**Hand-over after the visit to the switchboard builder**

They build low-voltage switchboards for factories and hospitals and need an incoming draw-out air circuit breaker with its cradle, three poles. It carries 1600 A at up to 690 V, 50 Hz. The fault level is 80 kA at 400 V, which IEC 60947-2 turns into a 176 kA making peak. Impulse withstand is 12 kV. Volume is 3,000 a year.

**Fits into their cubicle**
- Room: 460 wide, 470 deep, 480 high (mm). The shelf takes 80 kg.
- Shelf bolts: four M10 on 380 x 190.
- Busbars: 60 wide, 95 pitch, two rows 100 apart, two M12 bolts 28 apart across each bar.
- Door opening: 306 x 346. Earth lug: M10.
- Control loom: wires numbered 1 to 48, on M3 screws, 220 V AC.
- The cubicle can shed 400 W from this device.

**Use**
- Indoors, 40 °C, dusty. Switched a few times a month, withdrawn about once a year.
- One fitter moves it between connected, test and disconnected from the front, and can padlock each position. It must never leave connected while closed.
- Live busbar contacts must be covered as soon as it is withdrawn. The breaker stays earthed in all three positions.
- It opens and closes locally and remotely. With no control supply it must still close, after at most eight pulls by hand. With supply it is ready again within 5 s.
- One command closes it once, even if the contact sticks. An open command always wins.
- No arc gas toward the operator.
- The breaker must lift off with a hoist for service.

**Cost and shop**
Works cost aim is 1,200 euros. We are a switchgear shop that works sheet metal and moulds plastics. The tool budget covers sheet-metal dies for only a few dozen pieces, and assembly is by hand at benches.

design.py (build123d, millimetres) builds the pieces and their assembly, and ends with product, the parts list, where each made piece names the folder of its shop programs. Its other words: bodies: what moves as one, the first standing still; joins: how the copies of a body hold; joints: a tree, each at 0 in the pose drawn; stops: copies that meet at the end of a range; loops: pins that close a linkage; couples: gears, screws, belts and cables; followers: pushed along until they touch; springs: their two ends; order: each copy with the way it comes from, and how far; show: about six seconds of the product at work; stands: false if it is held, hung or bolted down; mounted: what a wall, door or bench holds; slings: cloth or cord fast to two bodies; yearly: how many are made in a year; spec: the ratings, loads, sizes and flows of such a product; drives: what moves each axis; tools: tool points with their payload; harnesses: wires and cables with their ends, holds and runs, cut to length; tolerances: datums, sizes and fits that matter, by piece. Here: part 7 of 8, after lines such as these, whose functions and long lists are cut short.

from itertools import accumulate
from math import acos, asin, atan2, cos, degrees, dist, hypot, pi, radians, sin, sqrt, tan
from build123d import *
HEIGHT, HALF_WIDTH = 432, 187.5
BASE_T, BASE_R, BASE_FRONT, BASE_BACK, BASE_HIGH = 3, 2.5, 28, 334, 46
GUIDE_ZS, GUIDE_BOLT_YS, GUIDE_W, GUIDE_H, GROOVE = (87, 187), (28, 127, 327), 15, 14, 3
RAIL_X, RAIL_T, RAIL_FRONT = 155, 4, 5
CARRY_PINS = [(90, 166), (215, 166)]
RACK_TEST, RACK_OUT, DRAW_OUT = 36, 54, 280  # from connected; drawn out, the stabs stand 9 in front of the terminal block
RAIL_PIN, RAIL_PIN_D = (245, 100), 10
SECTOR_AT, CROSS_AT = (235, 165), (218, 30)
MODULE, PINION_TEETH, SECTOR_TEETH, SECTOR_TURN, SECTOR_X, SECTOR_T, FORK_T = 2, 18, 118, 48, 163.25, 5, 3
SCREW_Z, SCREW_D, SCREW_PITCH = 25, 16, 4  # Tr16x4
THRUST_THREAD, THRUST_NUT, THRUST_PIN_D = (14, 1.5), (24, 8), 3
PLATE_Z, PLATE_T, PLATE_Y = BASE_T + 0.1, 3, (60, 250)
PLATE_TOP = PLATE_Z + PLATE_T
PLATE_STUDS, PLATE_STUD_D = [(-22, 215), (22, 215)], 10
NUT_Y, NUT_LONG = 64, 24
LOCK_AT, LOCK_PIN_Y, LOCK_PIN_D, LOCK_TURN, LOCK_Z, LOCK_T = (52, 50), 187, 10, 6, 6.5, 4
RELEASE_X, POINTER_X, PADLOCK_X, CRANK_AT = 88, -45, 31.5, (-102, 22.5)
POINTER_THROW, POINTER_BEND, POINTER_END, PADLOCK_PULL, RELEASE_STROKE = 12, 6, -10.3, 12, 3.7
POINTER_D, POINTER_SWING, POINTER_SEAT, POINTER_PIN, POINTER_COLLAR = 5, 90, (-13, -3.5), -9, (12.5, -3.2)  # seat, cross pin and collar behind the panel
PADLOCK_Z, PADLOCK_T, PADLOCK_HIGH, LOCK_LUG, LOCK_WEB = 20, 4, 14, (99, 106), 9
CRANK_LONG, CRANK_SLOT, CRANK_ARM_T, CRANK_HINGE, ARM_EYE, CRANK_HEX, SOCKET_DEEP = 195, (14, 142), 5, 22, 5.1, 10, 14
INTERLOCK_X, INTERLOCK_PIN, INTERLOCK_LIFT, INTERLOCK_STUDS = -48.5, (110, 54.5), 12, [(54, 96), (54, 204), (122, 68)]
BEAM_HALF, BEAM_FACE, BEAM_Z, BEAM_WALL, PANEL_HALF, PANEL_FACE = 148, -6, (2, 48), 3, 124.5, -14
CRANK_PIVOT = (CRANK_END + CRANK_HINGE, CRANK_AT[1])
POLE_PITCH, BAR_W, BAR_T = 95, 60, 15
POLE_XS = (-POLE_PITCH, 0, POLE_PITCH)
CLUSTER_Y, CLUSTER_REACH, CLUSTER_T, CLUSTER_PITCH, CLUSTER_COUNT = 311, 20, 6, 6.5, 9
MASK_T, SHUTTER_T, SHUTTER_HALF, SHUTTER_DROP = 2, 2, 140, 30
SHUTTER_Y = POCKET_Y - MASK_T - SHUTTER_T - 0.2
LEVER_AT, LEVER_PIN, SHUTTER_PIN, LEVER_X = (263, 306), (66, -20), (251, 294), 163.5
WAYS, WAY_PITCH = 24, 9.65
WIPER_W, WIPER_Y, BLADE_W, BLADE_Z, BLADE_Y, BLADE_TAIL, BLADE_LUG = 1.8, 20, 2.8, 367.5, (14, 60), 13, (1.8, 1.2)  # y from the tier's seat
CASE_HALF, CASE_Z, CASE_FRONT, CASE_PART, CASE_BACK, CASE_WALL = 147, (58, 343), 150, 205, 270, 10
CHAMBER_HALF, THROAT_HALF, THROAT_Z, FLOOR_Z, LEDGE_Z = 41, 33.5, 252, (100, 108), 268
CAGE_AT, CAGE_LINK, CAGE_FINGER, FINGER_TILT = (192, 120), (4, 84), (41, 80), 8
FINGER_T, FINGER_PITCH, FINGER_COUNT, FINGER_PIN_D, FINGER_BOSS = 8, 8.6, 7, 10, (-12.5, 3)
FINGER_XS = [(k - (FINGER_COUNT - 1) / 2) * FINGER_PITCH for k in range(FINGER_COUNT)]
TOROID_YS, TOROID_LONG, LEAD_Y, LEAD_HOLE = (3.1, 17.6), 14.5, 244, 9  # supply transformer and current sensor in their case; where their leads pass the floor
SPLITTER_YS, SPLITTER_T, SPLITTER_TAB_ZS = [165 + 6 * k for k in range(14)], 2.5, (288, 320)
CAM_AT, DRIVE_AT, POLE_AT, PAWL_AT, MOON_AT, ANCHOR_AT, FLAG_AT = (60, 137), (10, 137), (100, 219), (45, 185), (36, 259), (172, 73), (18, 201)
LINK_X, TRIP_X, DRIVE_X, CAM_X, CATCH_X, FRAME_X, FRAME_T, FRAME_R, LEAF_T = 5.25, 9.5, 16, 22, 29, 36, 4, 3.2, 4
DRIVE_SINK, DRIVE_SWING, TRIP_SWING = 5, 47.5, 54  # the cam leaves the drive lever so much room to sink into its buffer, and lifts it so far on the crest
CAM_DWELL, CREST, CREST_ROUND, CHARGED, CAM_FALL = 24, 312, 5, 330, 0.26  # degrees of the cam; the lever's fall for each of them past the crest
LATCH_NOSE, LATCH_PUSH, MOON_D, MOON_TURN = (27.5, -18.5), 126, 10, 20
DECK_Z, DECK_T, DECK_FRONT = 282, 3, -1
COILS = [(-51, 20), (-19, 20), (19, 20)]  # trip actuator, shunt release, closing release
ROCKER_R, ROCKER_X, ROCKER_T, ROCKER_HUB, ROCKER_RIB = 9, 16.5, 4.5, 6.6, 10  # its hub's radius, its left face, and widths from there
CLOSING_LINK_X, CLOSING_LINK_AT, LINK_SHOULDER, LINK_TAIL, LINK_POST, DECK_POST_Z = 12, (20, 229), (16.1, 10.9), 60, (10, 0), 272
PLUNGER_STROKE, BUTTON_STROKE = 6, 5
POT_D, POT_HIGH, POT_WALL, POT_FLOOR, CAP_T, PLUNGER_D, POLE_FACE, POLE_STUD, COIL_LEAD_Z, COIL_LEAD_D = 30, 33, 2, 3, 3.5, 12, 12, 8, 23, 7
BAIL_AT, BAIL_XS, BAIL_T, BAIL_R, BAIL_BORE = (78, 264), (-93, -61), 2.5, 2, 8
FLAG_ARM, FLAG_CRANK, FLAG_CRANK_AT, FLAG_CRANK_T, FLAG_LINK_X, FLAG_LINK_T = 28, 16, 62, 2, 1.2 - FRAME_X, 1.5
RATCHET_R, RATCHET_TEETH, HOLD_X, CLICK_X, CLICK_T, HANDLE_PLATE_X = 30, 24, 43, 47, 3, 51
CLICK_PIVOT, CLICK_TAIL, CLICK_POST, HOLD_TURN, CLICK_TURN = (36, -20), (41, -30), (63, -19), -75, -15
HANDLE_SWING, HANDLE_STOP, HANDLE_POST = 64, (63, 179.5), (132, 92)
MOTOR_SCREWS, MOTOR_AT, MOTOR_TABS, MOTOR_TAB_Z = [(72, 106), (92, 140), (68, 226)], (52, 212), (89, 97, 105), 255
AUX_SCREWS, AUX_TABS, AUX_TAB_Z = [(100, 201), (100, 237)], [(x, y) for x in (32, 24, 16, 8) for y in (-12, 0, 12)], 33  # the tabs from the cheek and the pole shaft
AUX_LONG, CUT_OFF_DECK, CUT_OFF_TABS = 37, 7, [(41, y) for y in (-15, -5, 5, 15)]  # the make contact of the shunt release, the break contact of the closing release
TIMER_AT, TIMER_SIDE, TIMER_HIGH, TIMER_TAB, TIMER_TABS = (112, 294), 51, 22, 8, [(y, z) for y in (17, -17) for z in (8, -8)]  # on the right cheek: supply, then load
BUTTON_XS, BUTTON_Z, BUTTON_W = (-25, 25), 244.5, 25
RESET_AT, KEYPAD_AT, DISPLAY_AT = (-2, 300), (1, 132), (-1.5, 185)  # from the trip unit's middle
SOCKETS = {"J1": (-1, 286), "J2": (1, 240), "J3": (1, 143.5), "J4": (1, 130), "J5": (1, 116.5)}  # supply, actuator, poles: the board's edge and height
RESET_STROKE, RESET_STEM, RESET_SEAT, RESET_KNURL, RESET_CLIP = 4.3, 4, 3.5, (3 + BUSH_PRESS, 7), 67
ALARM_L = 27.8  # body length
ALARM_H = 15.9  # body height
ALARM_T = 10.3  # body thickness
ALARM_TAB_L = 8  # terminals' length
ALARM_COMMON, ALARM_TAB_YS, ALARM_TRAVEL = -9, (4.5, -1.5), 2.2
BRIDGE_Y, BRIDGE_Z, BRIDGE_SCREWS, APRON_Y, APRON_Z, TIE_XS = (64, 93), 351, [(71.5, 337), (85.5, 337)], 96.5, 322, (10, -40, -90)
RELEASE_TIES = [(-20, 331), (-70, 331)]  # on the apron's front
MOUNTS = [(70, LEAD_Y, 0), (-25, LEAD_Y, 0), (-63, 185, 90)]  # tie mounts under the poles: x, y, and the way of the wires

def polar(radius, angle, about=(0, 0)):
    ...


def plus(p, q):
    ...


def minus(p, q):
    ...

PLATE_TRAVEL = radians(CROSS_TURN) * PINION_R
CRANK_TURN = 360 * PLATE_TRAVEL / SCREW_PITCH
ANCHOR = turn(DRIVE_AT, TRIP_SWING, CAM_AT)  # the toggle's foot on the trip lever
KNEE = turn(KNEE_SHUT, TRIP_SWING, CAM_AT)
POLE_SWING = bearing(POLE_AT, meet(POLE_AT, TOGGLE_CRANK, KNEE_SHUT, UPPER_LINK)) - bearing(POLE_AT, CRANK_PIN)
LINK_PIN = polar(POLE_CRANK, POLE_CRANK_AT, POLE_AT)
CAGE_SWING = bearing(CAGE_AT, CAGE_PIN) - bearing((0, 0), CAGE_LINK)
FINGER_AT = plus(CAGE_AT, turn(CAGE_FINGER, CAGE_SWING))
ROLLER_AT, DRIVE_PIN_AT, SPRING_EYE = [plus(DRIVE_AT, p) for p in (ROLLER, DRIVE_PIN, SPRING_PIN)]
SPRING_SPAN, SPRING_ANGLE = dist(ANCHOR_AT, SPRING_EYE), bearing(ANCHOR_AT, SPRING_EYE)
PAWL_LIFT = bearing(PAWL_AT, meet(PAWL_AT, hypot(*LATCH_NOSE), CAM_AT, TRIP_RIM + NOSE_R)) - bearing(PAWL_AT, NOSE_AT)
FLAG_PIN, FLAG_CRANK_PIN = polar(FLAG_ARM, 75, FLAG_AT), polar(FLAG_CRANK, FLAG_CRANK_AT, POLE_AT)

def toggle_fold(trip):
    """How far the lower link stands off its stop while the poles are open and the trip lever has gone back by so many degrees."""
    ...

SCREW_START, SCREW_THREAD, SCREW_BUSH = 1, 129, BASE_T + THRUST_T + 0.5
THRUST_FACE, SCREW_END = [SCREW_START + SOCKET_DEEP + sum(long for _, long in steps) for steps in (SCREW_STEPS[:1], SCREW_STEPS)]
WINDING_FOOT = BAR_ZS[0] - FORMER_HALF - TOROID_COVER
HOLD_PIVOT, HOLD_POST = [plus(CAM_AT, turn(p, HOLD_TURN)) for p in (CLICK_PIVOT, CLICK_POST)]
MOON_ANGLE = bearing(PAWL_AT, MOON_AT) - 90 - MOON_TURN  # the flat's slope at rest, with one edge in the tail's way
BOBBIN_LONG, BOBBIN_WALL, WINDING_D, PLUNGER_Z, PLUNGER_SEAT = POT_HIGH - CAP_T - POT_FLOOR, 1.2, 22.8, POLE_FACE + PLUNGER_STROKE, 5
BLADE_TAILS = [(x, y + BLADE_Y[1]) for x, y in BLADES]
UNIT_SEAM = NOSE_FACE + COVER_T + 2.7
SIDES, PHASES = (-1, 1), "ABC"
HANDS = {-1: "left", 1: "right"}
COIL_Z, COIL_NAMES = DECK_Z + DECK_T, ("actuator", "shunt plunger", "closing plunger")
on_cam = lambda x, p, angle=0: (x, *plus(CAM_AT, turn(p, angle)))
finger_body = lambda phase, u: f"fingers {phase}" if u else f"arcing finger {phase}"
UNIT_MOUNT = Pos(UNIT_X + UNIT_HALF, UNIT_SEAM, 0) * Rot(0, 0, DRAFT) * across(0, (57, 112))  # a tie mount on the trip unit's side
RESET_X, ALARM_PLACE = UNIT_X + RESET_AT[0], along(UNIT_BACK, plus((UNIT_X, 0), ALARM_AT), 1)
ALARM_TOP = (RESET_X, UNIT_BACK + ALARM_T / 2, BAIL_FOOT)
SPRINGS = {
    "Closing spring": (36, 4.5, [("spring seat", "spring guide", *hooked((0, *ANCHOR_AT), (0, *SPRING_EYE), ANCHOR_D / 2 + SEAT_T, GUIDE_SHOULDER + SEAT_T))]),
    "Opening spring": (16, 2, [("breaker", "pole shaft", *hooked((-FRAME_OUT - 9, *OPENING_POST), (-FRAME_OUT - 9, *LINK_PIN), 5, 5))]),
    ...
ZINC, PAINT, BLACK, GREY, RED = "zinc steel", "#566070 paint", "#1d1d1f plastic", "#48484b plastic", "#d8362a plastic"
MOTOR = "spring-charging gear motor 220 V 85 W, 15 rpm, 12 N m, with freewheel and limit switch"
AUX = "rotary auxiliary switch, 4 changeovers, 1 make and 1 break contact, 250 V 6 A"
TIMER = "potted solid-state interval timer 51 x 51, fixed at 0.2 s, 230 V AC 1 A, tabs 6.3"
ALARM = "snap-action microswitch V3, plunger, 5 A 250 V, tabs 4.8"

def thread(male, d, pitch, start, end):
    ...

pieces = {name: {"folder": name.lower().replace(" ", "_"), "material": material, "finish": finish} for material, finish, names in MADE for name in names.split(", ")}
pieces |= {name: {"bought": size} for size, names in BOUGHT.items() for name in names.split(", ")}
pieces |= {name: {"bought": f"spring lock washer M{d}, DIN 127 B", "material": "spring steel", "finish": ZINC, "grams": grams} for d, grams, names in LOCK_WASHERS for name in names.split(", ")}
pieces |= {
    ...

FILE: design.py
    "Thrust pin": {"bought": "slotted spring pin ISO 8752 3 x 24, heavy duty, 6.32 kN", "material": "spring steel", "finish": "blackened steel", "grams": 0.8, "flexible": True},
    "Back washer": {"bought": "large or penny washer ISO7093 M4, 12 x 1, zinc steel", "material": "mild steel", "finish": ZINC, "grams": 0.77},
    **{name: {"bought": f"serrated lock washer M{d}, DIN 6798 A", "material": "spring steel", "finish": ZINC, "grams": grams} for name, d, grams in (("Top washer", 5, 0.3), ("Bonding washer", 10, 1.3))},
    "Lead bush": {"bought": "nylon insulating bush 7 x 2, bore 5.4, with flange", "material": "PA6", "finish": BLACK, "grams": 0.08},
    "Pointer pin": {"bought": "slotted spring pin ISO 8752 1.5 x 8, heavy duty, 1.58 kN", "material": "spring steel", "finish": "blackened steel", "grams": 0.07, "flexible": True},
    "Tolerance ring": {"bought": "tolerance ring BN 14 x 12, slips at 6 N m", "material": "spring steel", "finish": "steel", "grams": 1.2, "flexible": True},
    "Magnet": {"bought": "neodymium ring magnet 15 x 6 x 3, N42SH, magnetised along its axis", "material": "NdFeB", "finish": "nickel", "grams": 3.4},
    "Closing timer": {"bought": TIMER, "material": "plastic", "finish": BLACK, "grams": 68},
    "Braid": {"bought": "flat copper braid 80 mm2, seven layers with compacted ends", "material": "braided copper webbing", "finish": "copper", "grams": 44},
    "Tie mount": {"bought": "self-adhesive cable tie mount 12.5 x 12.5", "material": "PA6", "finish": "white plastic", "grams": 0.3},
    "Display": {"bought": "LED display, 4 digits of 7 segments, 40 x 16, 2 V 0.3 W", "material": "plastic", "finish": "#4b4e57 plastic", "inside": "white plastic", "grams": 6},
    "Light pipe": {"bought": "light pipe 1.9 x 8.2 with collar", "material": "PC", "finish": "clear", "grams": 0.03},
    "Motor case": {"bought": MOTOR, "material": "steel", "finish": ZINC, "grams": 2100,
                   "threads": [thread(False, 5, 0.8, (0, *minus(p, CAM_AT)), (-12, *minus(p, CAM_AT))) for p in MOTOR_SCREWS]},
    "Motor hub": {"bought": MOTOR, "material": "steel", "finish": "steel", "grams": 110},
    "Auxiliary switch": {"bought": AUX, "material": "plastic", "finish": "white plastic", "grams": 110,
                         "threads": [thread(False, 4, 0.7, (0, *minus(p, POLE_AT)), (10, *minus(p, POLE_AT))) for p in AUX_SCREWS]},
    "Auxiliary rotor": {"bought": AUX, "material": "plastic", "finish": BLACK, "grams": 10},
    "Alarm switch": {"bought": ALARM, "material": "pbt", "finish": BLACK, "grams": 6.1},
    "Alarm plunger": {"bought": ALARM, "material": "pbt", "finish": RED, "grams": 0.1},
}
pieces["Lead screw"]["threads"] = [thread(True, SCREW_D, SCREW_PITCH, (0, 0, SCREW_END - SCREW_THREAD), (0, 0, SCREW_END)), thread(True, *THRUST_THREAD, (0, 0, SCREW_START + SOCKET_DEEP), (0, 0, THRUST_FACE))]
pieces["Screw nut"]["threads"] = [thread(False, SCREW_D, SCREW_PITCH, (0, 0, SCREW_Z - PLATE_TOP), (0, NUT_LONG, SCREW_Z - PLATE_TOP))]
for name in ("Cluster spring", "Lower strip", "Upper strip"):
    pieces[name]["flexible"] = True
for name in ("Rail pin", "Plate stud", "Lock stud", "Splitter", "Drive stub", "Trip post", "Closing post", "Drive pin", "Roller stud", "Anchor pin", "Knee pin", "Interlock stud",
             "Opening post", "Lock pin", "Handle stop", "Carrying pin", "Shutter pin", "Bail stud", "Contact blade"):
    pieces[name]["set"] = True


def c(text):
    """Copies by name: "Cam 1-2, Click 2, Handle" gives Cam-1, Cam-2, Click-2 and Handle-1."""
    copies = []
    for item in text.split(", "):
        name, _, numbers = item.rpartition(" ") if item[-1].isdigit() else (item, "", "1")
        first, _, last = numbers.partition("-")
        copies += [item] if item[0] == "@" else [f"{name}-{k}" for k in range(int(first), int(last or first) + 1)]
    return copies


def lot(k, count):
    """The numbers of the k-th lot of so many copies."""
    return f"{(k - 1) * count + 1}-{k * count}"


WINDINGS = ("Actuator winding", "Release winding 1", "Release winding 2")
RELEASES = list(enumerate(COIL_NAMES))[1:]
POLES = list(zip((1, 2, 3), PHASES, POLE_XS))
bodies = {
    "frame": c("Base"),
    "lead screw": c("Lead screw, Thrust nut, Thrust pin"),
    "push plate": c("Push plate, Rack, Rack screw 1-2, Screw nut, Nut screw 1-2, Plate dowel 1-4"),
    "cross shaft": c("Cross shaft, Pinion 1-2, Rack pinion, Pinion spacer 1-2"),
    "left sector": c("Sector 1, Racking fork 1"), "right sector": c("Sector 2, Racking fork 2"),
    "lock lever": c("Lock lever, Lock pin"), "release button": c("Release button, Release stem"), "padlock slide": c("Padlock slide"), "pointer": c("Pointer, Pointer rod, Pointer pin"),
    "crank": c("Crank, Crank socket, Tolerance ring, Crank pin, Crank washer 1-2"), "crank arm": c("Crank arm"),
    "shutter": c("Shutter"), "left lever": c("Shutter lever 1, Lever pin 1, Lever pin 3, Spring post 11"), "right lever": c("Shutter lever 2, Lever pin 2, Lever pin 4, Spring post 13"),
    "rails": c("Rail 1-2, Rail pin 1-2, Left grip, Right grip, Grip rivet 1-4"),
    "breaker": c("Rear housing, Front housing, Housing washer 1-16, Support washer 1-6, Housing bolt 1-12, Housing nut 1-8, Upper stab 1-3, "
                 "Fixed tip 1-3, Fixed arcing tip 1-3, Arc runner 1-3, Stab screw 1-12, Stab washer 1-12, Lower stab 1-3, Transformer case 1-3, Transformer core 1-3, Transformer winding 1-3, Cage support 1-3, "
                 "Core former 1-3, Sensor former 1-3, Sensor winding 1-3, Tie mount 1-4, Earth link lock washer 1-2, Earth link screw 1-2, Stab lock washer 1-12, Support lock washer 1-6, Bolt sleeve 1-8, Housing screw 1-4, "
                 "Support screw 1-6, Screw cap 1-6, Cage pivot 1-3, Chute cheek 1-6, Splitter 1-42, Deion plate 1-3, Chute lid 1-3, Lid screw 1-12, Lid washer 1-12, Lid nut 1-12, Left frame plate, Right frame plate, Spacer, Anchor bar, Deck bar, "
                 "Spring bar, Frame screw 1-6, Cam bush 1-2, Drive stub 1-2, Spring post 2, Spring post 6, Spring post 9, Long spring post, Trip post, Pawl stud, Closing post, Pawl clip, Latch bearing, "
                 "Keeper 1-2, Keeper screw 1-4, Opening post 1, Buffer bar, Buffer 1-3, Closing buffer, Buffer plate, Buffer dowel 1-4, Buffer screw 1-2, Flag rod, Deck, Deck screw 1-3, Coil pot 1-3, Bobbin 1-3, Coil sleeve 1-3, Lead bush 1-3, Actuator winding, Release winding 1-2, Coil cap 1-2, "
                 "Armature guide, Actuator core, Magnet, Magnet cup, Bail stud, Bail clip, Alarm switch, Alarm screw 1-2, "
                 "Pole piece 1-2, Coil nut 1-3, Click stud 1, Click washer, Handle stop, Motor case, Motor screw 1-3, Auxiliary switch, Cheek screw 1-4, Left cheek, Right cheek, Pole bush 1-2, Carrying pin 1-4, Shutter pin 1-2, "
                 "Shutter roller 1-2, Shutter stud 1-2, Closing timer, Timer screw, Bridge nut 1-4, Plug nut 1-2, Bracket nut 1-2, "
                 "Bridge, Bridge screw 1-4, Control plug, Contact blade 1-48, Plug screw 1-2, Unit bracket, Unit case, Unit front, Keypad, Trip board, Display, Light pipe 1-22, Board screw 1-6, "
                 "Unit screw 1-2, Bracket screw 1-2, Front cover, Flag pane, Flag bezel, Cover screw 1-4, Interlock stud 1-3, Interlock clip 1-3"),
    "interlock": c("Interlock slide, Interlock pin, Spring post 7"),
    "cam shaft": c("Cam shaft, Cam 1-2, Cam washer 1-7, Flag cam, Hub sleeve 1-2, Closing catch, Holding ratchet, Driving ratchet, Handle clip, Motor hub"),
    "handle": c("Handle, Handle plate, Handle screw 1-2, Click stud 2, Spring post 3-4"), "holding click": c("Click 1"), "driving click": c("Click 2"),
    "drive lever": c("Drive lever 1-2, Drive pin 1-2, Roller 1-2, Roller stud 1-2, Guide sleeve 1-2"), "spring guide": c("Spring guide, Spring collar"), "spring seat": c("Spring seat"),
    "trip lever": c("Trip lever 1-2, Anchor pin, Spring post 1, Spring post 5"), "lower link": c("Lower link 1-2, Knee pin"), "upper link": c("Upper link"),
    "trip pawl": c("Latch pawl 1"), "closing pawl": c("Latch pawl 2"),
    "trip shaft": c("Trip shaft, Latch clip 1, Paddle 1-2, Paddle screw 1-2"), "closing shaft": c("Closing shaft, Latch clip 2, Rocker clip, Closing lever, Paddle screw 3"),
    "closing rocker": c("Closing rocker, Toggle pin 2, Toggle clip 2"), "closing link": c("Closing link, Spring post 8"),
    "pole shaft": c("Pole shaft, Middle crank 1-2, Pole crank 1-4, Spring crank, Flag crank, Flag pin, Knock-off pin, Toggle pin, Toggle clip, Link pin 1-3, Link clip 1-3, Opening post 2, Auxiliary rotor"),
    **{f"link {n}": c(f"Pole link {k}") for k, n, _ in POLES},
    **{f"cage {n}": c(f"Cage plate {lot(k, 2)}, Cage {k}, Cage screw {lot(k, 4)}, Spring hood {k}, Cage pin {k}, Cage tie {k}, Finger pin {k}") for k, n, _ in POLES},
    **{f"fingers {n}": c(f"Moving tip {lot(k, 6)}") for k, n, _ in POLES},
    **{f"arcing finger {n}": c(f"Arcing tip {k}") for k, n, _ in POLES},
    "position flag": c("Position flag"), "flag link": c("Flag link"), "charge flag": c("Charge flag"),
    "open button": c("Open button, Button stem 1, Button clip 1"), "close button": c("Close button, Button stem 2, Button clip 2"), "reset button": c("Reset button, Reset stem, Reset clip 1-2"),
    "actuator": c("Armature, Actuator pin, Actuator clip"), "reset bail": c("Reset bail"), "alarm plunger": c("Alarm plunger"),
    **{name: c(f"Plunger {k}, Push pin {k}, Push pin clip {k}") for k, name in RELEASES},
}
FINGER_BODIES = [finger_body(n, u) for n in PHASES for u in FINGER_XS]
for k, body in enumerate(FINGER_BODIES, 1):
    bodies[body] += c(f"Contact finger {k}, Braid {k}")
for name, (_, _, copies) in SPRINGS.items():
    for k, (body, *_) in enumerate(copies, 1):
        bodies[body].append(f"{name}-{k}")


def join(how, first, second):
    """Joins two lists of copies in pairs, or many to one."""
    a, b = c(first), c(second)
    return [[p, q, how] for p, q in zip(a, b * len(a) if len(b) == 1 else b)]


# Metal threads that have no lock washer are set with threadlocker, all but the wire and cover screws.
joins = [
    *join("stake", "Plate stud 1-2, Lock stud", "Base"), *join("press", "Screw bush", "Thrust block"), *join("press", "Cross shaft bush 1-2", "Left side, Right side"),
    *join("snap", "Lifting grip 1-2", "Left side, Right side"), *join("stake", "Rail pin 1-2", "Rail 1-2"),
    *join("stake", "Lock pin", "Lock lever"), *join("press", "Pointer pin, Pointer pin, Crank pin, Lever pin 1-4", "Pointer rod, Pointer, Crank, Shutter lever 1-2, Shutter lever 1-2"),
    *join("press", "Tolerance ring, Tolerance ring", "Crank, Crank socket"),  # it slips under overload
    *join("press", "Thrust pin, Thrust pin, Shutter stud 1-2", "Lead screw, Thrust nut, Shutter pin 1-2"),
    *join("press", "Spring post 10-13", "Spring tie 1, Shutter lever 1, Spring tie 2, Shutter lever 2"),
    *join("press", "Foot nut 1-4", "Base"), *join("press", "Top nut 1-6, Back nut 1-2", "Top cover"),  # clinched: the sheet flows into the nut's undercut
    *join("press", "Bridge nut 1-4, Plug nut 1-2", "Bridge"), *join("press", "Bracket nut 1-2", "Unit bracket"),  # clinched
    *join("weld", "Racking fork 1-2", "Sector 1-2"),  # welded, then hardened as one
    *join("press", "Plate dowel 1-4", "Push plate"), *join("press", "Plate dowel 1-2", "Rack"), *join("press", "Plate dowel 3-4", "Screw nut"),
    *join("solder", "Fixed tip 1-3, Fixed arcing tip 1-3, Arc runner 1-3, Arcing tip 1-3", 3 * "Upper stab 1-3, " + "Contact finger 4, Contact finger 11, Contact finger 18"),  # silver-brazed by induction
    *join("solder", "Moving tip 1-18", "Contact finger 1-3, Contact finger 5-10, Contact finger 12-17, Contact finger 19-21"),  # silver-brazed
    *join("weld", "Braid 1-21", "Contact finger 1-21"), *[j for k, _, _ in POLES for j in join("weld", f"Braid {lot(k, 7)}", f"Lower stab {k}")],  # resistance-welded
    *join("glue", "Transformer core 1-3, Transformer winding 1-3, Sensor former 1-3, Transformer case 1-3", "Transformer winding 1-3" + 3 * ", Sensor winding 1-3"),  # varnished, then potted up to the case's mouth
    *join("glue", "Tie mount 1-4", "Rear housing, Rear housing, Front housing, Unit case"), *join("glue", "Light pipe 1-22", "Unit front"), *join("glue", "Front cover, Flag bezel", "Flag pane"),
    *join("glue", "Actuator winding, Release winding 1-2", "Bobbin 1-3"),  # bonded by their varnish
    *join("glue", "Coil sleeve 1-3, Lead bush 1-3", "Bobbin 1-3, Coil pot 1-3"),
    *join("press", "Cage pivot 1-3, Finger pin 1-3", "Cage support 1-3, Cage plate 2, Cage plate 4, Cage plate 6"), *join("glue", "Spring hood 1-3", "Cage 1-3"),
    *[j for k in range(1, 7) for j in join("stake", f"Cage pin {(k + 1) // 2}, Cage tie {(k + 1) // 2}", f"Cage plate {k}")],
    *[j for k in range(1, 7) for j in join("stake", f"Splitter {lot((k + 1) // 2, len(SPLITTER_YS))}", f"Chute cheek {k}")],
    *join("press", "Cam bush 1, Anchor bar, Spring post 6", "Left frame plate"), *join("stake", "Drive stub 1, Trip post, Opening post 1, Interlock stud 1-3, Bail stud", "Left frame plate"),
    *join("press", "Cam bush 2, Click stud 1, Spring post 2, Long spring post, Anchor bar", "Right frame plate"), *join("stake", "Drive stub 2, Closing post, Handle stop", "Right frame plate"),
    *join("press", "Pawl stud, Spring post 1, Spring post 5, Flag pin", "Trip post, Trip lever 2, Trip lever 1, Flag crank"), *join("press", "Interlock pin, Spring post 7", "Interlock slide"),
    *join("press", "Spring post 8-9, Knock-off pin", "Closing link, Deck, Middle crank 2"), *join("press", "Holding ratchet, Driving ratchet", "Cam shaft"),
    *[j for k in (1, 2) for j in (*join("stake", f"Drive pin 1-2, Roller stud {k}", f"Drive lever {k}"), *join("stake", "Anchor pin, Knee pin", f"Trip lever {k}, Lower link {k}"))],
    *join("weld", "Middle crank 1-2, Pole crank 1-4, Spring crank, Flag crank", "Pole shaft"),  # fillet welds in a fixture
    *join("stake", "Opening post 2", "Spring crank"),
    *join("press", "Click stud 2, Spring post 3-4", "Handle plate"),
    *join("press", "Armature guide, Pole piece 1-2, Magnet cup, Coil cap 1-2, Actuator pin, Push pin 1-2", "Coil pot 1-3, Coil pot 1-3, Armature, Plunger 1-2"),
    *join("glue", "Actuator core, Magnet cup", "Magnet"), *join("glue", "Core former 1-3", "Transformer core 1-3"),
    *join("glue", "Screw cap 1-6", "Rear housing"), *join("glue", "Buffer 1-3", "Front housing"), *join("glue", "Buffer bar, Buffer plate", "Closing buffer"),
    *join("press", "Buffer dowel 1-4", "Buffer bar"), *join("press", "Buffer dowel 1-2", "Left frame plate"), *join("press", "Buffer dowel 3-4", "Right frame plate"),
    *join("press", "Button stem 1-2, Reset stem, Release stem", "Open button, Close button, Reset button, Release button"),
    *join("press", "Pole bush 1-2", "Left cheek, Right cheek"), *join("stake", "Carrying pin 1-2, Shutter pin 1", "Left cheek"), *join("stake", "Carrying pin 3-4, Shutter pin 2", "Right cheek"),
    *join("stake", "Contact blade 1-48", "Control plug"), *join("solder", "Display", "Trip board"),
]

X, Y, Z = (1, 0, 0), (0, 1, 0), (0, 0, 1)
LEFT, FRONT, BELOW = (-1, 0, 0), (0, -1, 0), (0, 0, -1)


def joint(kind, name, on, moves, place, axis, span=None, **more):
    return {"name": name, "type": kind, "on": on, "moves": moves, "at": place, "axis": axis, **({"range": span} if span else {}), **more}


def pivot(moves, on, x, p, span=None, **more):
    return joint("hinge", moves, on, moves, (x, *p), X, span, **more)


LEVER_SWING = degrees(asin((SHUTTER_DROP - LEVER_PIN[1]) / hypot(*LEVER_PIN)) - asin(-LEVER_PIN[1] / hypot(*LEVER_PIN)))
# While racking, the interlock slide turns the trip shaft
FREED = {"open button": BUTTON_STROKE, "release": RELEASE_STROKE}
READY = {"charge": CHARGED, "trip lever": -TRIP_SWING}
joints = [
    joint("slide", "release", "frame", "release button", (RELEASE_X, PANEL_FACE, SCREW_Z), Y, [0, RELEASE_STROKE]),
    joint("hinge", "lock lever", "frame", "lock lever", (*LOCK_AT, LOCK_Z + 1.5), Z, [0, LOCK_TURN]),
    joint("hinge", "racking", "frame", "lead screw", (0, BASE_FRONT + 5, SCREW_Z), FRONT, [0, CRANK_TURN], after=FREED),
    joint("slide", "push plate", "frame", "push plate", (0, PLATE_STUDS[0][1], PLATE_Z), Y, [0, PLATE_TRAVEL]),
    pivot("cross shaft", "frame", 0, CROSS_AT),
    *[pivot(f"{HANDS[s]} sector", "frame", s * SECTOR_X, SECTOR_AT) for s in SIDES],
    joint("slide", "draw", "frame", "rails", (RAIL_X, *RAIL_PIN), FRONT, [0, DRAW_OUT]),
    joint("slide", "lift off", "rails", "breaker", (RAIL_X, *CARRY_PINS[0]), Z, [0, 25], after={**FREED, "racking": CRANK_TURN, "draw": DRAW_OUT}, lifts_off=True, holds_by="hand"),
    joint("hinge", "pointer", "frame", "pointer", (POINTER_X, BASE_FRONT + 1.5, SCREW_Z), FRONT, [0, POINTER_SWING]),
    joint("slide", "padlock", "frame", "padlock slide", (PADLOCK_X, BASE_FRONT, PADLOCK_Z), FRONT, [0, PADLOCK_PULL]),
    joint("slide", "crank", "frame", "crank", (CRANK_AT[0], 0, CRANK_AT[1]), FRONT, [0, CRANK_LONG], comes_out=True),
    pivot("crank arm", "crank", CRANK_AT[0], CRANK_PIVOT, [-103, 103], after={"crank": CRANK_LONG}, holds_by=c("Crank washer 1, Crank arm")),
    *[pivot(f"{HANDS[s]} lever", "frame", s * LEVER_X, LEVER_AT, [-LEVER_SWING, 0]) for s in SIDES],
    joint("slide", "shutter", "frame", "shutter", (POLE_PITCH / 2, SHUTTER_Y + 1, 200), BELOW, [0, SHUTTER_DROP]),
    joint("hinge", "charge", "breaker", "cam shaft", (0, *CAM_AT), X, [0, 360]),  # it goes on one way, a turn for each closing
    pivot("handle", "breaker", HANDLE_PLATE_X, CAM_AT, [0, HANDLE_SWING]),
    pivot("holding click", "breaker", HOLD_X, HOLD_PIVOT, [-14, 0]),
    pivot("driving click", "handle", CLICK_X, on_cam(0, CLICK_PIVOT, CLICK_TURN)[1:], [-14, 0]),

    pivot("drive lever", "breaker", DRIVE_X, DRIVE_AT, [0, DRIVE_SWING + 1]),
    pivot("spring guide", "drive lever", 0, SPRING_EYE, [-63, 0]),
    joint("slide", "spring seat", "spring guide", "spring seat", (0, *polar(8, SPRING_ANGLE, ANCHOR_AT)), (0, *polar(1, SPRING_ANGLE)), [0, 35]),
    pivot("trip lever", "breaker", TRIP_X, CAM_AT, [-TRIP_SWING, 0], after={"charge": CHARGED, "open button": BUTTON_STROKE}),
    joint("hinge", "toggle", "trip lever", "lower link", (LINK_X, *ANCHOR), X, [0, toggle_fold(TRIP_SWING)], after=READY),
    pivot("upper link", "lower link", 0, KNEE),
    pivot("pole shaft", "breaker", FRAME_X + 2, POLE_AT, [0, POLE_SWING + 1.4], after=READY),  # it goes furthest as the toggle passes its centre
    *[j for _, n, x in POLES for j in (pivot(f"link {n}", "pole shaft", x, LINK_PIN), pivot(f"cage {n}", "breaker", x + 33, CAGE_AT),
                                       *[pivot(finger_body(n, u), f"cage {n}", x + u, FINGER_AT, [0, FINGER_TILT + 1]) for u in (FINGER_PITCH, 0)])],
    pivot("trip pawl", "breaker", -TRIP_X, PAWL_AT, [-PAWL_LIFT, 0]),
    pivot("closing pawl", "breaker", CATCH_X, PAWL_AT, [0, PAWL_LIFT]),
    pivot("trip shaft", "breaker", -FRAME_X - 2, MOON_AT, [0, MOON_TURN + 3]),
    pivot("closing rocker", "breaker", ROCKER_X + ROCKER_HUB / 2, MOON_AT, [0, MOON_TURN + 1]),
    pivot("closing link", "closing rocker", CLOSING_LINK_X, CLOSING_LINK_AT, [-58, 0]),
    pivot("closing shaft", "breaker", FRAME_X + 2, MOON_AT, [0, MOON_TURN + 1]),
    joint("slide", "interlock", "breaker", "interlock", (INTERLOCK_X, *INTERLOCK_STUDS[0]), Z, [0, INTERLOCK_LIFT]),
    pivot("position flag", "breaker", BUTTON_XS[0], FLAG_AT),
    pivot("flag link", "position flag", FLAG_LINK_X, FLAG_PIN),
    pivot("charge flag", "breaker", BUTTON_XS[1], FLAG_AT, [-39, 0]),
    *[joint("slide", name, "breaker", name, (x, DECK_FRONT, BUTTON_Z), Y, [0, BUTTON_STROKE]) for name, x in zip(("open button", "close button"), BUTTON_XS)],
    joint("slide", "reset button", "breaker", "reset button", (RESET_X, UNIT_SEAM, RESET_AT[1]), FRONT, [0, RESET_STROKE]),
    pivot("reset bail", "breaker", BAIL_XS[1], BAIL_AT, [0, 7]),
    joint("slide", "alarm plunger", "breaker", "alarm plunger", ALARM_TOP, BELOW, [0, ALARM_TRAVEL]),
    *[joint("slide", name, "breaker", name, (*p, COIL_Z), BELOW, [0, PLUNGER_STROKE]) for name, p in zip(COIL_NAMES, COILS)],
]


def put(copies, way=None, travel=60, **more):
    return {"put": c(copies), **({"from": way, "travel": travel} if way else {}), **more}


def one_by_one(copies, way, travel=60):
    return [{"put": [copy], "from": way, "travel": travel} for copy in c(copies)]


def group(name, *steps):
    return {"group": name, "steps": list(steps)}


def side_steps(k, s, *between):
    name, out, inward = f"{HANDS[s]} side", (s, 0, 0), (-s, 0, 0)
    return [group(f"sector {k}", put(f"Sector {k}"), put(f"Racking fork {k}", inward)),
            group(name, put(name.capitalize()), put(f"Cross shaft bush {k}, Lifting grip {k}", out), put(f"@sector {k}", inward), put(f"Shutter lever {k}, Spring tie {k}", inward),
                  put(f"Sector stud {k}, Lever stud {k}, Guide {lot(k, 2)}, Spring post {8 + 2 * k}-{9 + 2 * k}", inward), put(f"Shutter spring {k}", inward),
                  put(f"Pivot washer {lot(k, 2)}, Guide washer {lot(k, 6)}", out),
                  put(f"Pivot lock washer {lot(k, 2)}, Guide lock washer {lot(k, 6)}", out), put(f"Pivot nut {lot(k, 2)}, Guide bolt {lot(k, 6)}, Tie screw {lot(k, 2)}", out)),
            put(f"@{name}", out), *between, put(f"{HANDS[s].capitalize()} foot", out), *[put(f"Foot {part} {lot(k, 2)}", out) for part in ("lock washer", "bolt")]]


def cluster_steps(k):
    return [group(f"cluster {k}", put(f"Cluster cage {k}"), *[put(f"Cluster finger {lot(2 * k - 1 + u, CLUSTER_COUNT)}", path=[(0, 0, s * 4.2), (0, 40, 0)]) for u, s in ((0, 1), (1, -1))],
                  put(f"Cluster spring {lot(k, 2)}", Y), put(f"Terminal {k}", X, 80)), put(f"@cluster {k}", FRONT, 130),
            *[put(f"Terminal {name} {lot(k, 2)}", BELOW if k % 2 else Z) for name in ("washer", "lock washer", "bolt")]]


def pole_steps(k):
    return [group(f"fixed contact {k}", put(f"Upper stab {k}"), *one_by_one(f"Fixed tip {k}, Arc runner {k}, Fixed arcing tip {k}", FRONT)), put(f"@fixed contact {k}", FRONT, 110),
            *[put(f"Stab {name} {lot(k, 4)}", Y) for name in ("washer", "lock washer", "screw")],
            group(f"sensor {k}", put(f"Sensor former {k}"), put(f"Sensor winding {k}", in_place="wound")),
            group(f"transformer {k}", put(f"Transformer core {k}"), put(f"Core former {k}", Y), put(f"Transformer winding {k}", in_place="wound"), *one_by_one(f"@sensor {k}, Transformer case {k}", Y)),
            put(f"@transformer {k}", FRONT, 70),
            group(f"moving contact {k}", put(f"Lower stab {k}"), put(f"Braid {lot(k, 7)}", FRONT), put(f"Contact finger {lot(k, 7)}", Y), put(f"Moving tip {lot(k, 6)}, Arcing tip {k}", Y),
                  group(f"cage {k}", put(f"Cage plate {2 * k - 1}"), *one_by_one(f"Cage pin {k}, Cage tie {k}, Pole link {k}, Cage plate {2 * k}", X),
                        put(f"Cage {k}", (0, *polar(1, CAGE_SWING))), put(f"Cage screw {lot(2 * k - 1, 2)}", LEFT), put(f"Cage screw {lot(2 * k, 2)}", X),
                        *[put(copies, (0, *polar(1, CAGE_SWING))) for copies in (f"Spring hood {k}", f"Contact spring {lot(k, 14)}")]),
                  put(f"@cage {k}", (0, *polar(-1, CAGE_SWING))), put(f"Finger pin {k}", X, 80), put(f"Cage support {k}", BELOW), put(f"Cage pivot {k}", X, 80)),
            put(f"@moving contact {k}", FRONT, 110), *[put(f"Support {name} {lot(k, 2)}", BELOW, 90) for name in ("washer", "lock washer", "screw")], put(f"Screw cap {lot(k, 2)}", BELOW)]


def chute_steps(k):
    return [group(f"chute {k}", put(f"Chute cheek {2 * k - 1}"), put(f"Splitter {lot(k, len(SPLITTER_YS))}", X), *one_by_one(f"Deion plate {k}, Chute cheek {2 * k}", X)), put(f"@chute {k}", Z, 90)]


def coil_group(k, inside, clip):
    return group(f"coil {k}", put(f"Bobbin {k}"), put(WINDINGS[k - 1], in_place="wound"), *one_by_one(f"Coil sleeve {k}, Coil pot {k}", BELOW), put(f"Lead bush {k}", FRONT if k == 1 else Y),
                 *one_by_one(inside, Z, 80), put(clip, LEFT))


terminals = group(
    "terminals", *[put(copies, X, 15) for k in range(1, WAYS + 1) for copies in (f"Terminal slice {k}", f"Lower strip {k}, Upper strip {k}", f"Nut plate {lot(k, 2)}")],
    *one_by_one("End plate, Right end block", X, 15), put("Left end block", LEFT, 15), put("Slice rod 1-2, Block rod", LEFT, 280), put("Rod nut 1-3", X, 25),
    put("Wire clamp 1-48", FRONT, 25), put("Wire screw 1-48", FRONT, 30))

mechanism = group(
    "mechanism", put("Left frame plate"), put("Opening post 1, Interlock stud 1-3, Bail stud, Spring post 6", LEFT), put("Cam bush 1, Drive stub 1, Trip post, Spacer, Anchor bar, Deck bar, Spring bar, Buffer bar", X),
    put("Frame screw 1-3, Buffer screw 1", LEFT), put("Buffer dowel 1-2", LEFT), *one_by_one("Closing buffer, Buffer plate", Y, 20),
    group("trip latch", put("Trip shaft"), put("Latch clip 1", FRONT), put("Paddle 2", BELOW), put("Paddle screw 2", (0, *polar(1, MOON_ANGLE - 90)))),
    group("flags", put("Flag rod"), put("Position flag", LEFT), put("Flag link", LEFT)), put("@flags", X, 150), put("@trip latch", X, 100),
    put("Latch pawl 1", BELOW, 200), *one_by_one("Pawl stud, Latch bearing", X),
    group("cams", put("Cam shaft"), *one_by_one("Hub sleeve 1, Cam 1, Cam washer 1-5", LEFT)), put("@cams", X, 100),
    group("left drive", put("Drive lever 1"), put("Roller 1", LEFT), put("Roller stud 1", LEFT), put("Drive pin 1-2", X)), put("@left drive", X, 150),
    group("toggle", put("Lower link 1"), *one_by_one("Knee pin, Upper link, Lower link 2, Anchor pin, Trip lever 2, Spring post 1", X), *one_by_one("Trip lever 1, Spring post 5", LEFT)),
    put("Trip lever spring 2", X, 150), put("@toggle", X, 150),
    put("Guide sleeve 1, Hub sleeve 2", X, 150),
    group("spring", put("Spring guide"), *one_by_one("Spring collar, Closing spring, Spring seat", (0, *polar(-1, SPRING_ANGLE)), 140)), put("@spring", X, 150), put("Guide sleeve 2, Trip lever spring", X, 150),
    group("right drive", put("Drive lever 2"), put("Roller 2", X), put("Roller stud 2", X)), put("@right drive", X, 150), *one_by_one("Cam 2, Cam washer 6, Closing catch, Cam washer 7, Flag cam, Charge flag", X, 150),
    group("right plate", put("Right frame plate"), put("Cam bush 2, Drive stub 2, Closing post, Closing shaft", LEFT), put("Latch clip 2", FRONT), put("Latch pawl 2", LEFT), put("Pawl clip", Y),
          put("Rocker clip", FRONT), group("rocker", put("Closing rocker"), put("Toggle pin 2", X)), put("@rocker", LEFT),
          put("Closing lever", path=[(0, *polar(8, MOON_ANGLE - 90)), (-60, 0, 0)]), put("Paddle screw 3", (0, *polar(1, MOON_ANGLE - 90))),
          group("closing link", put("Closing link"), put("Spring post 8", LEFT)), put("@closing link", LEFT), put("Toggle clip 2", BELOW),
          put("Spring post 2, Long spring post, Handle stop", X)),
    put("@right plate", X, 150), put("Frame screw 4-6, Buffer screw 2", X), put("Buffer dowel 3-4", X),
    group("pole shaft", put("Pole shaft"), *one_by_one("Middle crank 1, Flag crank, Spring crank, Pole crank 1-2", LEFT, 160), *one_by_one("Middle crank 2, Pole crank 3-4", X, 160),
          put("Opening post 2", path=[(6, 0, 0), (0, 0, -40)]), put("Knock-off pin", X)),
    put("@pole shaft", Y, 120), put("Keeper 1-2", Y, 90), put("Keeper screw 1-2", LEFT, 10), put("Keeper screw 3-4", X, 10),
    put("Toggle pin", path=[(18, 0, 0), (0, 120, 0)]), put("Toggle clip", Y, 120), put("Flag pin", path=[(6, 0, 0), (0, 0, 70)]),
    put("Trip pawl spring, Closing pawl spring", (0, 5, -1), 90), put("Paddle spring 1-2", (0, 1, 2)), put("Closing link spring", FRONT), put("Opening spring", Y, 25),
    put("Paddle 1", LEFT, 20), put("Paddle screw 1", (0, *polar(1, MOON_ANGLE - 90)), 30),
    group("interlock", put("Interlock slide"), put("Interlock pin", LEFT), put("Spring post 7", X)), put("@interlock", LEFT, 20), put("Interlock clip 1-3", Y, 15),
    put("Interlock spring", FRONT),
    group("magnet", put("Magnet cup"), *one_by_one("Magnet, Actuator core", BELOW)),
    coil_group(1, "Armature guide, Actuator pin, Armature, Actuator spring, @magnet", "Actuator clip"),
    *[coil_group(k + 1, f"Pole piece {k}, Coil cap {k}, Plunger spring {k}, Push pin {k}, Plunger {k}", f"Push pin clip {k}") for k, _ in RELEASES],
    *[group(f"button {k}", put(name), put(f"Button stem {k}", Y)) for k, name in enumerate(("Open button", "Close button"), 1)],
    group("deck", put("Deck"), put("Spring post 9", Y), *one_by_one("@coil 1, @coil 2, @coil 3", Z), put("Coil nut 1-3", BELOW), put("Button spring 1-2", FRONT), *one_by_one("@button 1, @button 2", FRONT),
          put("Button clip 1-2", BELOW)),
    put("@deck", path=[(0, 0, 1), (0, -80, 0)]), put("Deck screw 1-3", Z), put("Reset bail", LEFT, 45), put("Bail clip", Y, 20),
    *one_by_one("Holding ratchet, Click washer, Click 1, Click stud 1, Click spring 1, Driving ratchet", X, 120),
    group("handle", put("Handle plate"), put("Handle, Spring post 4", X), put("Handle screw 1-2", X), put("Click 2, Spring post 3", LEFT), put("Click stud 2, Click spring 2", LEFT)),
    put("@handle", X, 120), put("Handle clip", FRONT, 90), put("Handle spring", X))

breaker = group(
    "breaker", put("Rear housing"), *[step for k, _, _ in POLES for step in pole_steps(k)], put("Bolt sleeve 1-8", FRONT),
    group("front housing", put("Front housing"), put("Buffer 1-3", Y)), put("@front housing", FRONT, 120),
    put("Housing washer 1-8", Y), put("Housing bolt 1-4", Y, 140), put("Housing washer 9-12", FRONT), put("Housing nut 1-4", FRONT), put("Tie mount 1-3", BELOW),
    *[step for k, _, _ in POLES for step in chute_steps(k)], put("Chute lid 1-3", Z),
    put("Lid nut 1-2, Lid nut 5-6, Lid nut 9-10", FRONT, 20), put("Lid nut 3-4, Lid nut 7-8, Lid nut 11-12", Y, 20), put("Lid washer 1-12", Z), put("Lid screw 1-12", Z),
    mechanism, put("@mechanism", FRONT, 100), put("Housing bolt 5-8", Y, 140), put("Link pin 1-3", path=[(18, 0, 0), (0, 20, 0), (0, 0, 170)]),
    put("Link clip 1-3", path=[(0, 20, 0), (0, 0, 170)]),
    group("right cheek", put("Right cheek"), put("Carrying pin 3-4, Shutter pin 2", X), *one_by_one("Shutter roller 2, Shutter stud 2", X),
          put("Pole bush 2", LEFT), put("Motor case, Motor hub", LEFT), put("Motor screw 1-3", X), *one_by_one("Closing timer, Timer screw", LEFT)),
    group("trip unit", put("Unit front"), put("Keypad, Reset button, Light pipe 1-22", Y), put("Reset stem", Y),
          group("board", put("Trip board"), put("Display", FRONT)), put("@board", Y, 90), put("Board screw 1-6", Y, 90), put("Reset clip 2", Z),
          put("Unit case", Y, 90), put("Unit screw 1-2, Reset spring", Y, 90), put("Reset clip", Z), put("Alarm switch, Alarm plunger", Y),
          group("bracket", put("Unit bracket"), put("Bracket nut 1-2", X, 10)), put("@bracket", Y),
          put("Bracket screw 1-2, Alarm screw 1-2", Y), put("Tie mount 4", X)),
    group("left cheek", put("Left cheek"), put("Carrying pin 1-2, Shutter pin 1", LEFT), *one_by_one("Shutter roller 1, Shutter stud 1", LEFT),
          put("Pole bush 1", X), put("Auxiliary switch, Auxiliary rotor", X), put("Cheek screw 1-2", LEFT)),
    put("@right cheek", X, 80), put("@left cheek", LEFT), *[put(name, FRONT, 240) for name in ("Housing washer 13-16", "Housing bolt 9-12")], put("Housing nut 5-8", Y),
    put("Housing screw 1-2", LEFT), put("Housing screw 3-4", X),
    *one_by_one("Earth link lock washer 1, Earth link screw 1", LEFT, 10), *one_by_one("Earth link lock washer 2, Earth link screw 2", X, 10),
    put("@trip unit", path=[(1, 0, 0), (0, -100, 0)]), put("Cheek screw 3-4", LEFT),
    group("bridge", put("Bridge"), put("Bridge nut 1-2", X, 10), put("Bridge nut 3-4", LEFT, 10), put("Plug nut 1-2", BELOW, 10)),
    put("@bridge", Z), put("Bridge screw 1-2", LEFT), put("Bridge screw 3-4", X),
    group("plug", put("Control plug"), put("Contact blade 1-48", Z)), put("@plug", Z), put("Plug screw 1-2", Z),
    *one_by_one("Front cover, Flag pane, Flag bezel", FRONT, 90), put("Cover screw 1-4", FRONT, 90),
    *[step for k, s in enumerate(SIDES, 1) for step in (
        group(f"rail {k}", put(f"Rail {k}"), put(f"Rail pin {k}, {HANDS[s].capitalize()} grip", (s, 0, 0)), put(f"Grip rivet {lot(k, 2)}", (-s, 0, 0))), put(f"@rail {k}", BELOW, 140))])

order = [
    put("Base"), put("Foot nut 1-2", X), put("Foot nut 3-4", LEFT), put("Lock stud, Thrust block", Z), put("Base screw 1-2", BELOW), put("Thrust screw 1-2, Screw bush", FRONT),
    group("push plate", put("Push plate"), put("Rack, Screw nut", Z), put("Rack screw 1-2", Z), put("Nut screw 1-2", BELOW), put("Plate dowel 1-4", BELOW), put("Lead screw", FRONT, 140)),
    put("@push plate", path=[(0, 54, 0), (0, 0, 60)]), put("Plate stud 1-2", Z), put("Thrust nut", FRONT), put("Thrust pin", Z),
    put("Pointer rod", path=[(0, 43, 0), (0, 0, 60)]), put("Screw guard", Z), put("Guard screw 1-2", Z),
    group("lock", put("Lock lever"), put("Lock pin", BELOW)), put("@lock", Z), put("Lock clip", LEFT, 15), put("Lock spring", Z),
    put("Pointer", FRONT), put("Pointer pin", (1, 0, 1), 30), group("release", put("Release button"), put("Release stem", Y)), put("@release", FRONT),
    put("Padlock slide", path=[(0, -129.5, 0), (0, 0, 6.5), (0, -30, 0)]),
    put("Interlock ramp", Z), put("Ramp screw 1-2", FRONT), put("Beam", FRONT), put("Beam screw 1-2", FRONT),
    group("cross shaft", put("Cross shaft"), *one_by_one("Rack pinion, Pinion spacer 2, Steady 2, Pinion 2", X, 180), *one_by_one("Pinion spacer 1, Steady 1, Pinion 1", LEFT, 180)),
    put("@cross shaft", Z), put("Steady screw 1-4", Z),
    *side_steps(1, -1, *[put(name, path=[(60, 0, 0), (0, 0, HEIGHT)]) for name in ("Earth wiper", "Earth bolt")],
                *one_by_one("Bonding washer, Earth nut 1, Earth washer 1-2, Earth lock washer, Earth nut 2", LEFT)),
    group("top", put("Top cover"), put("Top nut 1-3", X, 20), put("Top nut 4-6", LEFT, 20), put("Back nut 1-2", Y, 20), put("Arc shield", BELOW), put("Shield rivet 1-4", Z), put("Shield screw 1-2", BELOW),
          *[put(copies, FRONT, 80) for copies in ("Terminal back", "Back washer 1-2", "Back screw 1-2")],
          terminals, *[put(copies, FRONT) for copies in ("@terminals", "Block washer 1-2", "Block screw 1-2")]),
    put("@top", X), *[put(f"Top {name} 1-3", LEFT) for name in ("washer", "lock washer", "screw")],
    *side_steps(2, 1), *[put(f"Top {name} 4-6", X) for name in ("washer", "lock washer", "screw")],
    group("rear wall", put("Rear wall"), *[step for k in range(1, 7) for step in cluster_steps(k)], *one_by_one("Mask, Shutter", FRONT), put("Shutter bush 1-4", FRONT), put("Shutter screw 1-4", FRONT),
          put("Phase barrier 1-2", Y), put("Barrier screw 1-4", Y)),
    put("@rear wall", Y, 80), put("Wall washer 1-4", FRONT, 20), put("Wall bolt 1-4", FRONT, 30), put("Nut washer 1-4", Y), put("Wall nut 1-4", Y),
    *[put(f"Lever pin {k}, Lever pin {k + 2}", path=[(-s * 20, 0, 0), (0, 0, 160)]) for k, s in enumerate(SIDES, 1)],
    breaker, put("@breaker", FRONT, 370),
    put("Stop bar 1-2", path=[(0, 0, -GROOVE - 0.2), (0, -60, 0)]), put("Stop screw 1-2", Z, 30),
    group("crank", put("Crank"), *one_by_one("Tolerance ring, Crank socket", Y), put("Crank arm", Z), put("Crank washer 1-2", Z), put("Crank pin", X)), put("@crank", FRONT, 200),
]


def follower(name, pair, toward=None):
    return {"joint": name, "between": c(pair), **({"toward": toward} if toward else {"pushed": True})}


def stop(name, value, pair):
    return {"joint": name, "at": value, "between": c(pair)}


# ---------------------------------------------------------------- Wiring
def blades(numbers):
    return {f"X{n}": {"on": f"Contact blade-{n}", "by": "spade 2.8", "at": (*BLADE_TAILS[n - 1], BLADE_Z - BLADE_TAIL), "out": BELOW, "row": X, **ON_BRIDGE} for n in numbers}


def spade(copy, place, out=Z, row=X):
    return {"on": copy, "by": "spade 4.8", "at": place, "out": out, "row": row}


def timer_tabs():
    x = CASE_HALF - TIMER_HIGH - TIMER_TAB
    return {f"T{n}": spade("Closing timer-1", (x, *plus(TIMER_AT, tab)), LEFT, Y) | {"by": "spade 6.3"} for n, tab in enumerate(TIMER_TABS, 1)}


def release_harness(name, k, ways, tabs, wires, timed=False):
    """A release is a pulse coil: its contact in the auxiliary switch cuts it off once the poles have moved.
    The timer gives the closing release one pulse for each command, so a standing command neither burns it nor closes again."""
    fork, branch, to_ties, lift, from_ties, corner, drop, way = RELEASE_ROUTES[name]
    contact = {f"S{n}": spade("Auxiliary switch-1", (x - CASE_HALF, *plus(POLE_AT, (y, AUX_TAB_Z)))) for n, (x, y) in enumerate(tabs, 1)}
    ends = {**blades(ways), **contact, "coil": coil_leads(k, 1)}
    holds = {"y": {"at": fork, "along": (-1, -1, 0)}, "v": {"at": branch, "along": (-1, 0, 2)}, "w": {"at": drop, "along": way},
             **{f"t{n}": {"tie": "Bridge-1", "at": (x, APRON_Y - 4, z + lift), "along": LEFT} for n, (x, z) in enumerate(RELEASE_TIES, 1)}}
    runs = [["y", 40, "v", to_ties, "t1", 51, "t2", from_ties, corner, "w"], ["coil", 60, "v"], *[[f"X{n}", 53, "y"] for n in ways], *[["w", 34, tab] for tab in contact]]
    if timed:
        ends, holds = ends | timer_tabs(), holds | {"u": {"at": (68, 114, 292), "along": LEFT}}
        runs += [{"via": ["u", 42, "y"], "cover": "sleeve"}, *[[tab, 48, "u"] for tab in timer_tabs()]]
    return {"name": name, **ON_BRIDGE, "ends": ends, "holds": holds, "runs": runs, "wires": [[net, a, b, f"0.5 mm2 {colour}", 0.2] for net, a, b, colour in wires]}


def alarm_tab(u, v, out):
    return spade("Alarm switch-1", tuple((ALARM_PLACE * Pos(u, v, ALARM_T / 2)).position), out, Y)


def leads(copy, place, out):
    return {"on": copy, "by": "lead", "at": place, "out": out, "row": X, "pitch": 2}


def coil_leads(k, way):
    x, y = COILS[k]
    return leads(*c(WINDINGS[k]), (x, y + way * WINDING_D / 2, COIL_Z + COIL_LEAD_Z), (0, way, 0))


def socket(ref):
    return {"board": "Trip board-1", "ref": ref}


def apron_tie(x):
    return {"tie": "Bridge-1", "at": (x, APRON_Y, APRON_Z - AUX_DROP), "along": LEFT, **ON_BRIDGE}


def pole_harness(k, phase, x):
    """The four leads of a pole's sensor and transformer, under the floor to the trip unit. The three bundles lie in a triangle in the ties."""
    aside, below = polar(1.7, 120 * k - 30)
    z, ref = FLOOR_Z[0] - 7 - below, f"J{2 + k}"
    holds = {f"m{n}": {"tie": f"Tie mount-{n}", "at": (*polar(aside, angle + 90, (u, v)), z), "along": FRONT if angle else LEFT} for n, (u, v, angle) in enumerate(MOUNTS, 1) if n > 3 - k}
    holds["m4"] = {"tie": "Tie mount-4", "at": tuple(UNIT_MOUNT.position + (7 - aside, 0, -below)), "along": FRONT}
    holds["y"] = {"at": (x, LEAD_Y, WINDING_FOOT - 3), "along": BELOW}
    way = ["m1", 98, "m2", 95, (-58, LEAD_Y - 1, z), (-63, LEAD_Y - 12, z), "m3", 143, "m4"]
    windings = {kind: leads(f"{kind} winding-{k}", (x, LEAD_Y + y, WINDING_FOOT), BELOW) for kind, y in (("Sensor", 0.9), ("Transformer", -0.9))}
    return {"name": f"Pole {phase}", "after": "@trip unit", "ends": {ref: socket(ref) | THREADED | {"keyed": "by the phase's colour"}, **windings}, "holds": holds,
            "runs": [*[[kind, 3.2, "y"] for kind in windings], {"via": ["y", *([87, (-70, LEAD_Y - 1, z), (-64, LEAD_Y - 12, z)] if k == 1 else [37]), *way[way.index(f"m{4 - k}"):]], "cover": "twisted"},
                     ["m4", 78 - 7 * k, (-56, 12, SOCKETS[ref][1] - 2), ref]],
            "wires": [[net, end, f"{ref}.{pin}", f"AWG26 PTFE {('brown', 'black', 'grey')[k - 1] if pin % 2 else 'white'}", 0.2]
                      for pin, (net, end) in enumerate(((f"RC{phase}", "Sensor.1"), ("REF", "Sensor.2"), (f"CT{2 * k - 1}", "Transformer.1"), (f"CT{2 * k}", "Transformer.2")), 1)]}


AUX_WAYS, MOTOR_WAYS, ALARM_WAYS, AUX_DROP = range(36, 48), range(33, 36), range(3, 6), 5.8
RELEASE_ROUTES = {  # breakouts to blades and coil; length to the ties, height in them, length from them; a point on the way; the breakout to the switch, and its direction
    "Shunt release": ((16, 108, 296), (-4, 82, 310), 31, -1.8, 60, (-92, 84, 320), (-102, 84, 294), (0, 1, -3)),
    "Closing release": ((32, 108, 296), (8, 82, 312), 42, 1.8, 74, (-98, 84, 320), (-102, 104, 294), (0, 2, -3)),
}
THREADED = {"fitted_in_place": True}  # the leads are threaded bare, and their housing goes on after
ON_BRIDGE = {"after": "Plug screw-1"}
harnesses = [
    *[pole_harness(*pole) for pole in POLES],
    {"name": "Actuator", "after": "@trip unit", "ends": {"J2": socket("J2") | THREADED, "coil": coil_leads(0, -1)},
     "runs": [["coil", 90, (-51, -2, 298), (-54, 0, 252), "J2"]],
     "wires": [["+24V", "coil.1", "J2.1", "AWG22 red", 0.3], ["COIL", "coil.2", "J2.2", "AWG22 black", 0.3]]},
    {"name": "Trip unit", **ON_BRIDGE,
     "ends": {**blades((1, 2, *ALARM_WAYS)), "J1": socket("J1"), "A4": alarm_tab(ALARM_COMMON, -ALARM_H / 2 - ALARM_TAB_L, BELOW),
              **{f"A{n}": alarm_tab(ALARM_L / 2 + ALARM_TAB_L, v, LEFT) for n, v in zip(ALARM_WAYS[::2], ALARM_TAB_YS)}},
     "holds": {"y": {"at": (-126, 86, 320), "along": (-1, -2, 0)}, "w": {"at": (-138, 66, 275), "along": BELOW}},
     "runs": [*[[f"X{n}", long, "y"] for n, long in enumerate((36, 47, 42, 53, 48), 1)], {"via": ["y", 100, (-137, 52, 306), (-140, 14, 288), "J1"], "cover": "sleeve"}, {"via": ["y", 54, "w"], "cover": "sleeve"},
              ["w", 32, "A3"], ["w", 125, (-137, 68, 228), (-104, 64, 204), "A4"], ["w", 38, "A5"]],
     "wires": [["L", "X1.1", "J1.3", "0.5 mm2 brown", 0.05], ["N", "X2.1", "J1.1", "0.5 mm2 blue", 0.05], *[[f"{n}", f"X{n}.1", f"A{n}.1", "0.5 mm2 orange", 3] for n in ALARM_WAYS]]},
    release_harness("Shunt release", 1, (29, 30), CUT_OFF_TABS[:2], [("29", "X29.1", "S1.1", "brown"), ("29A", "S2.1", "coil.1", "red"), ("30", "X30.1", "coil.2", "blue")]),
    release_harness("Closing release", 2, (31, 32), CUT_OFF_TABS[2:], [("31", "X31.1", "T1.1", "brown"), ("32", "X32.1", "T2.1", "blue"), ("31A", "T3.1", "S1.1", "grey"),
                                                                       ("31B", "S2.1", "coil.1", "violet"), ("32A", "T4.1", "coil.2", "white")], timed=True),
    {"name": "Motor", **ON_BRIDGE, "ends": {**blades(MOTOR_WAYS), **{f"M{n}": spade("Motor case-1", (x, MOTOR_AT[0], MOTOR_TAB_Z)) for n, x in zip(MOTOR_WAYS, MOTOR_TABS)}},
     "holds": {"y": {"at": (48, 109, 314), "along": BELOW}, "w": {"at": (90, 60, 296), "along": (1, -1, -1)}},
     "runs": [{"via": ["y", 75, (62, 94, 298), "w"], "cover": "sleeve"}, *[run for n, long in zip(MOTOR_WAYS, (32, 34, 37)) for run in ([f"X{n}", 31, "y"], ["w", long, f"M{n}"])]],
     "wires": [[f"{n}", f"X{n}.1", f"M{n}.1", f"0.75 mm2 {colour}", 0.4] for n, colour in zip(MOTOR_WAYS, ("black", "brown", "blue"))]},
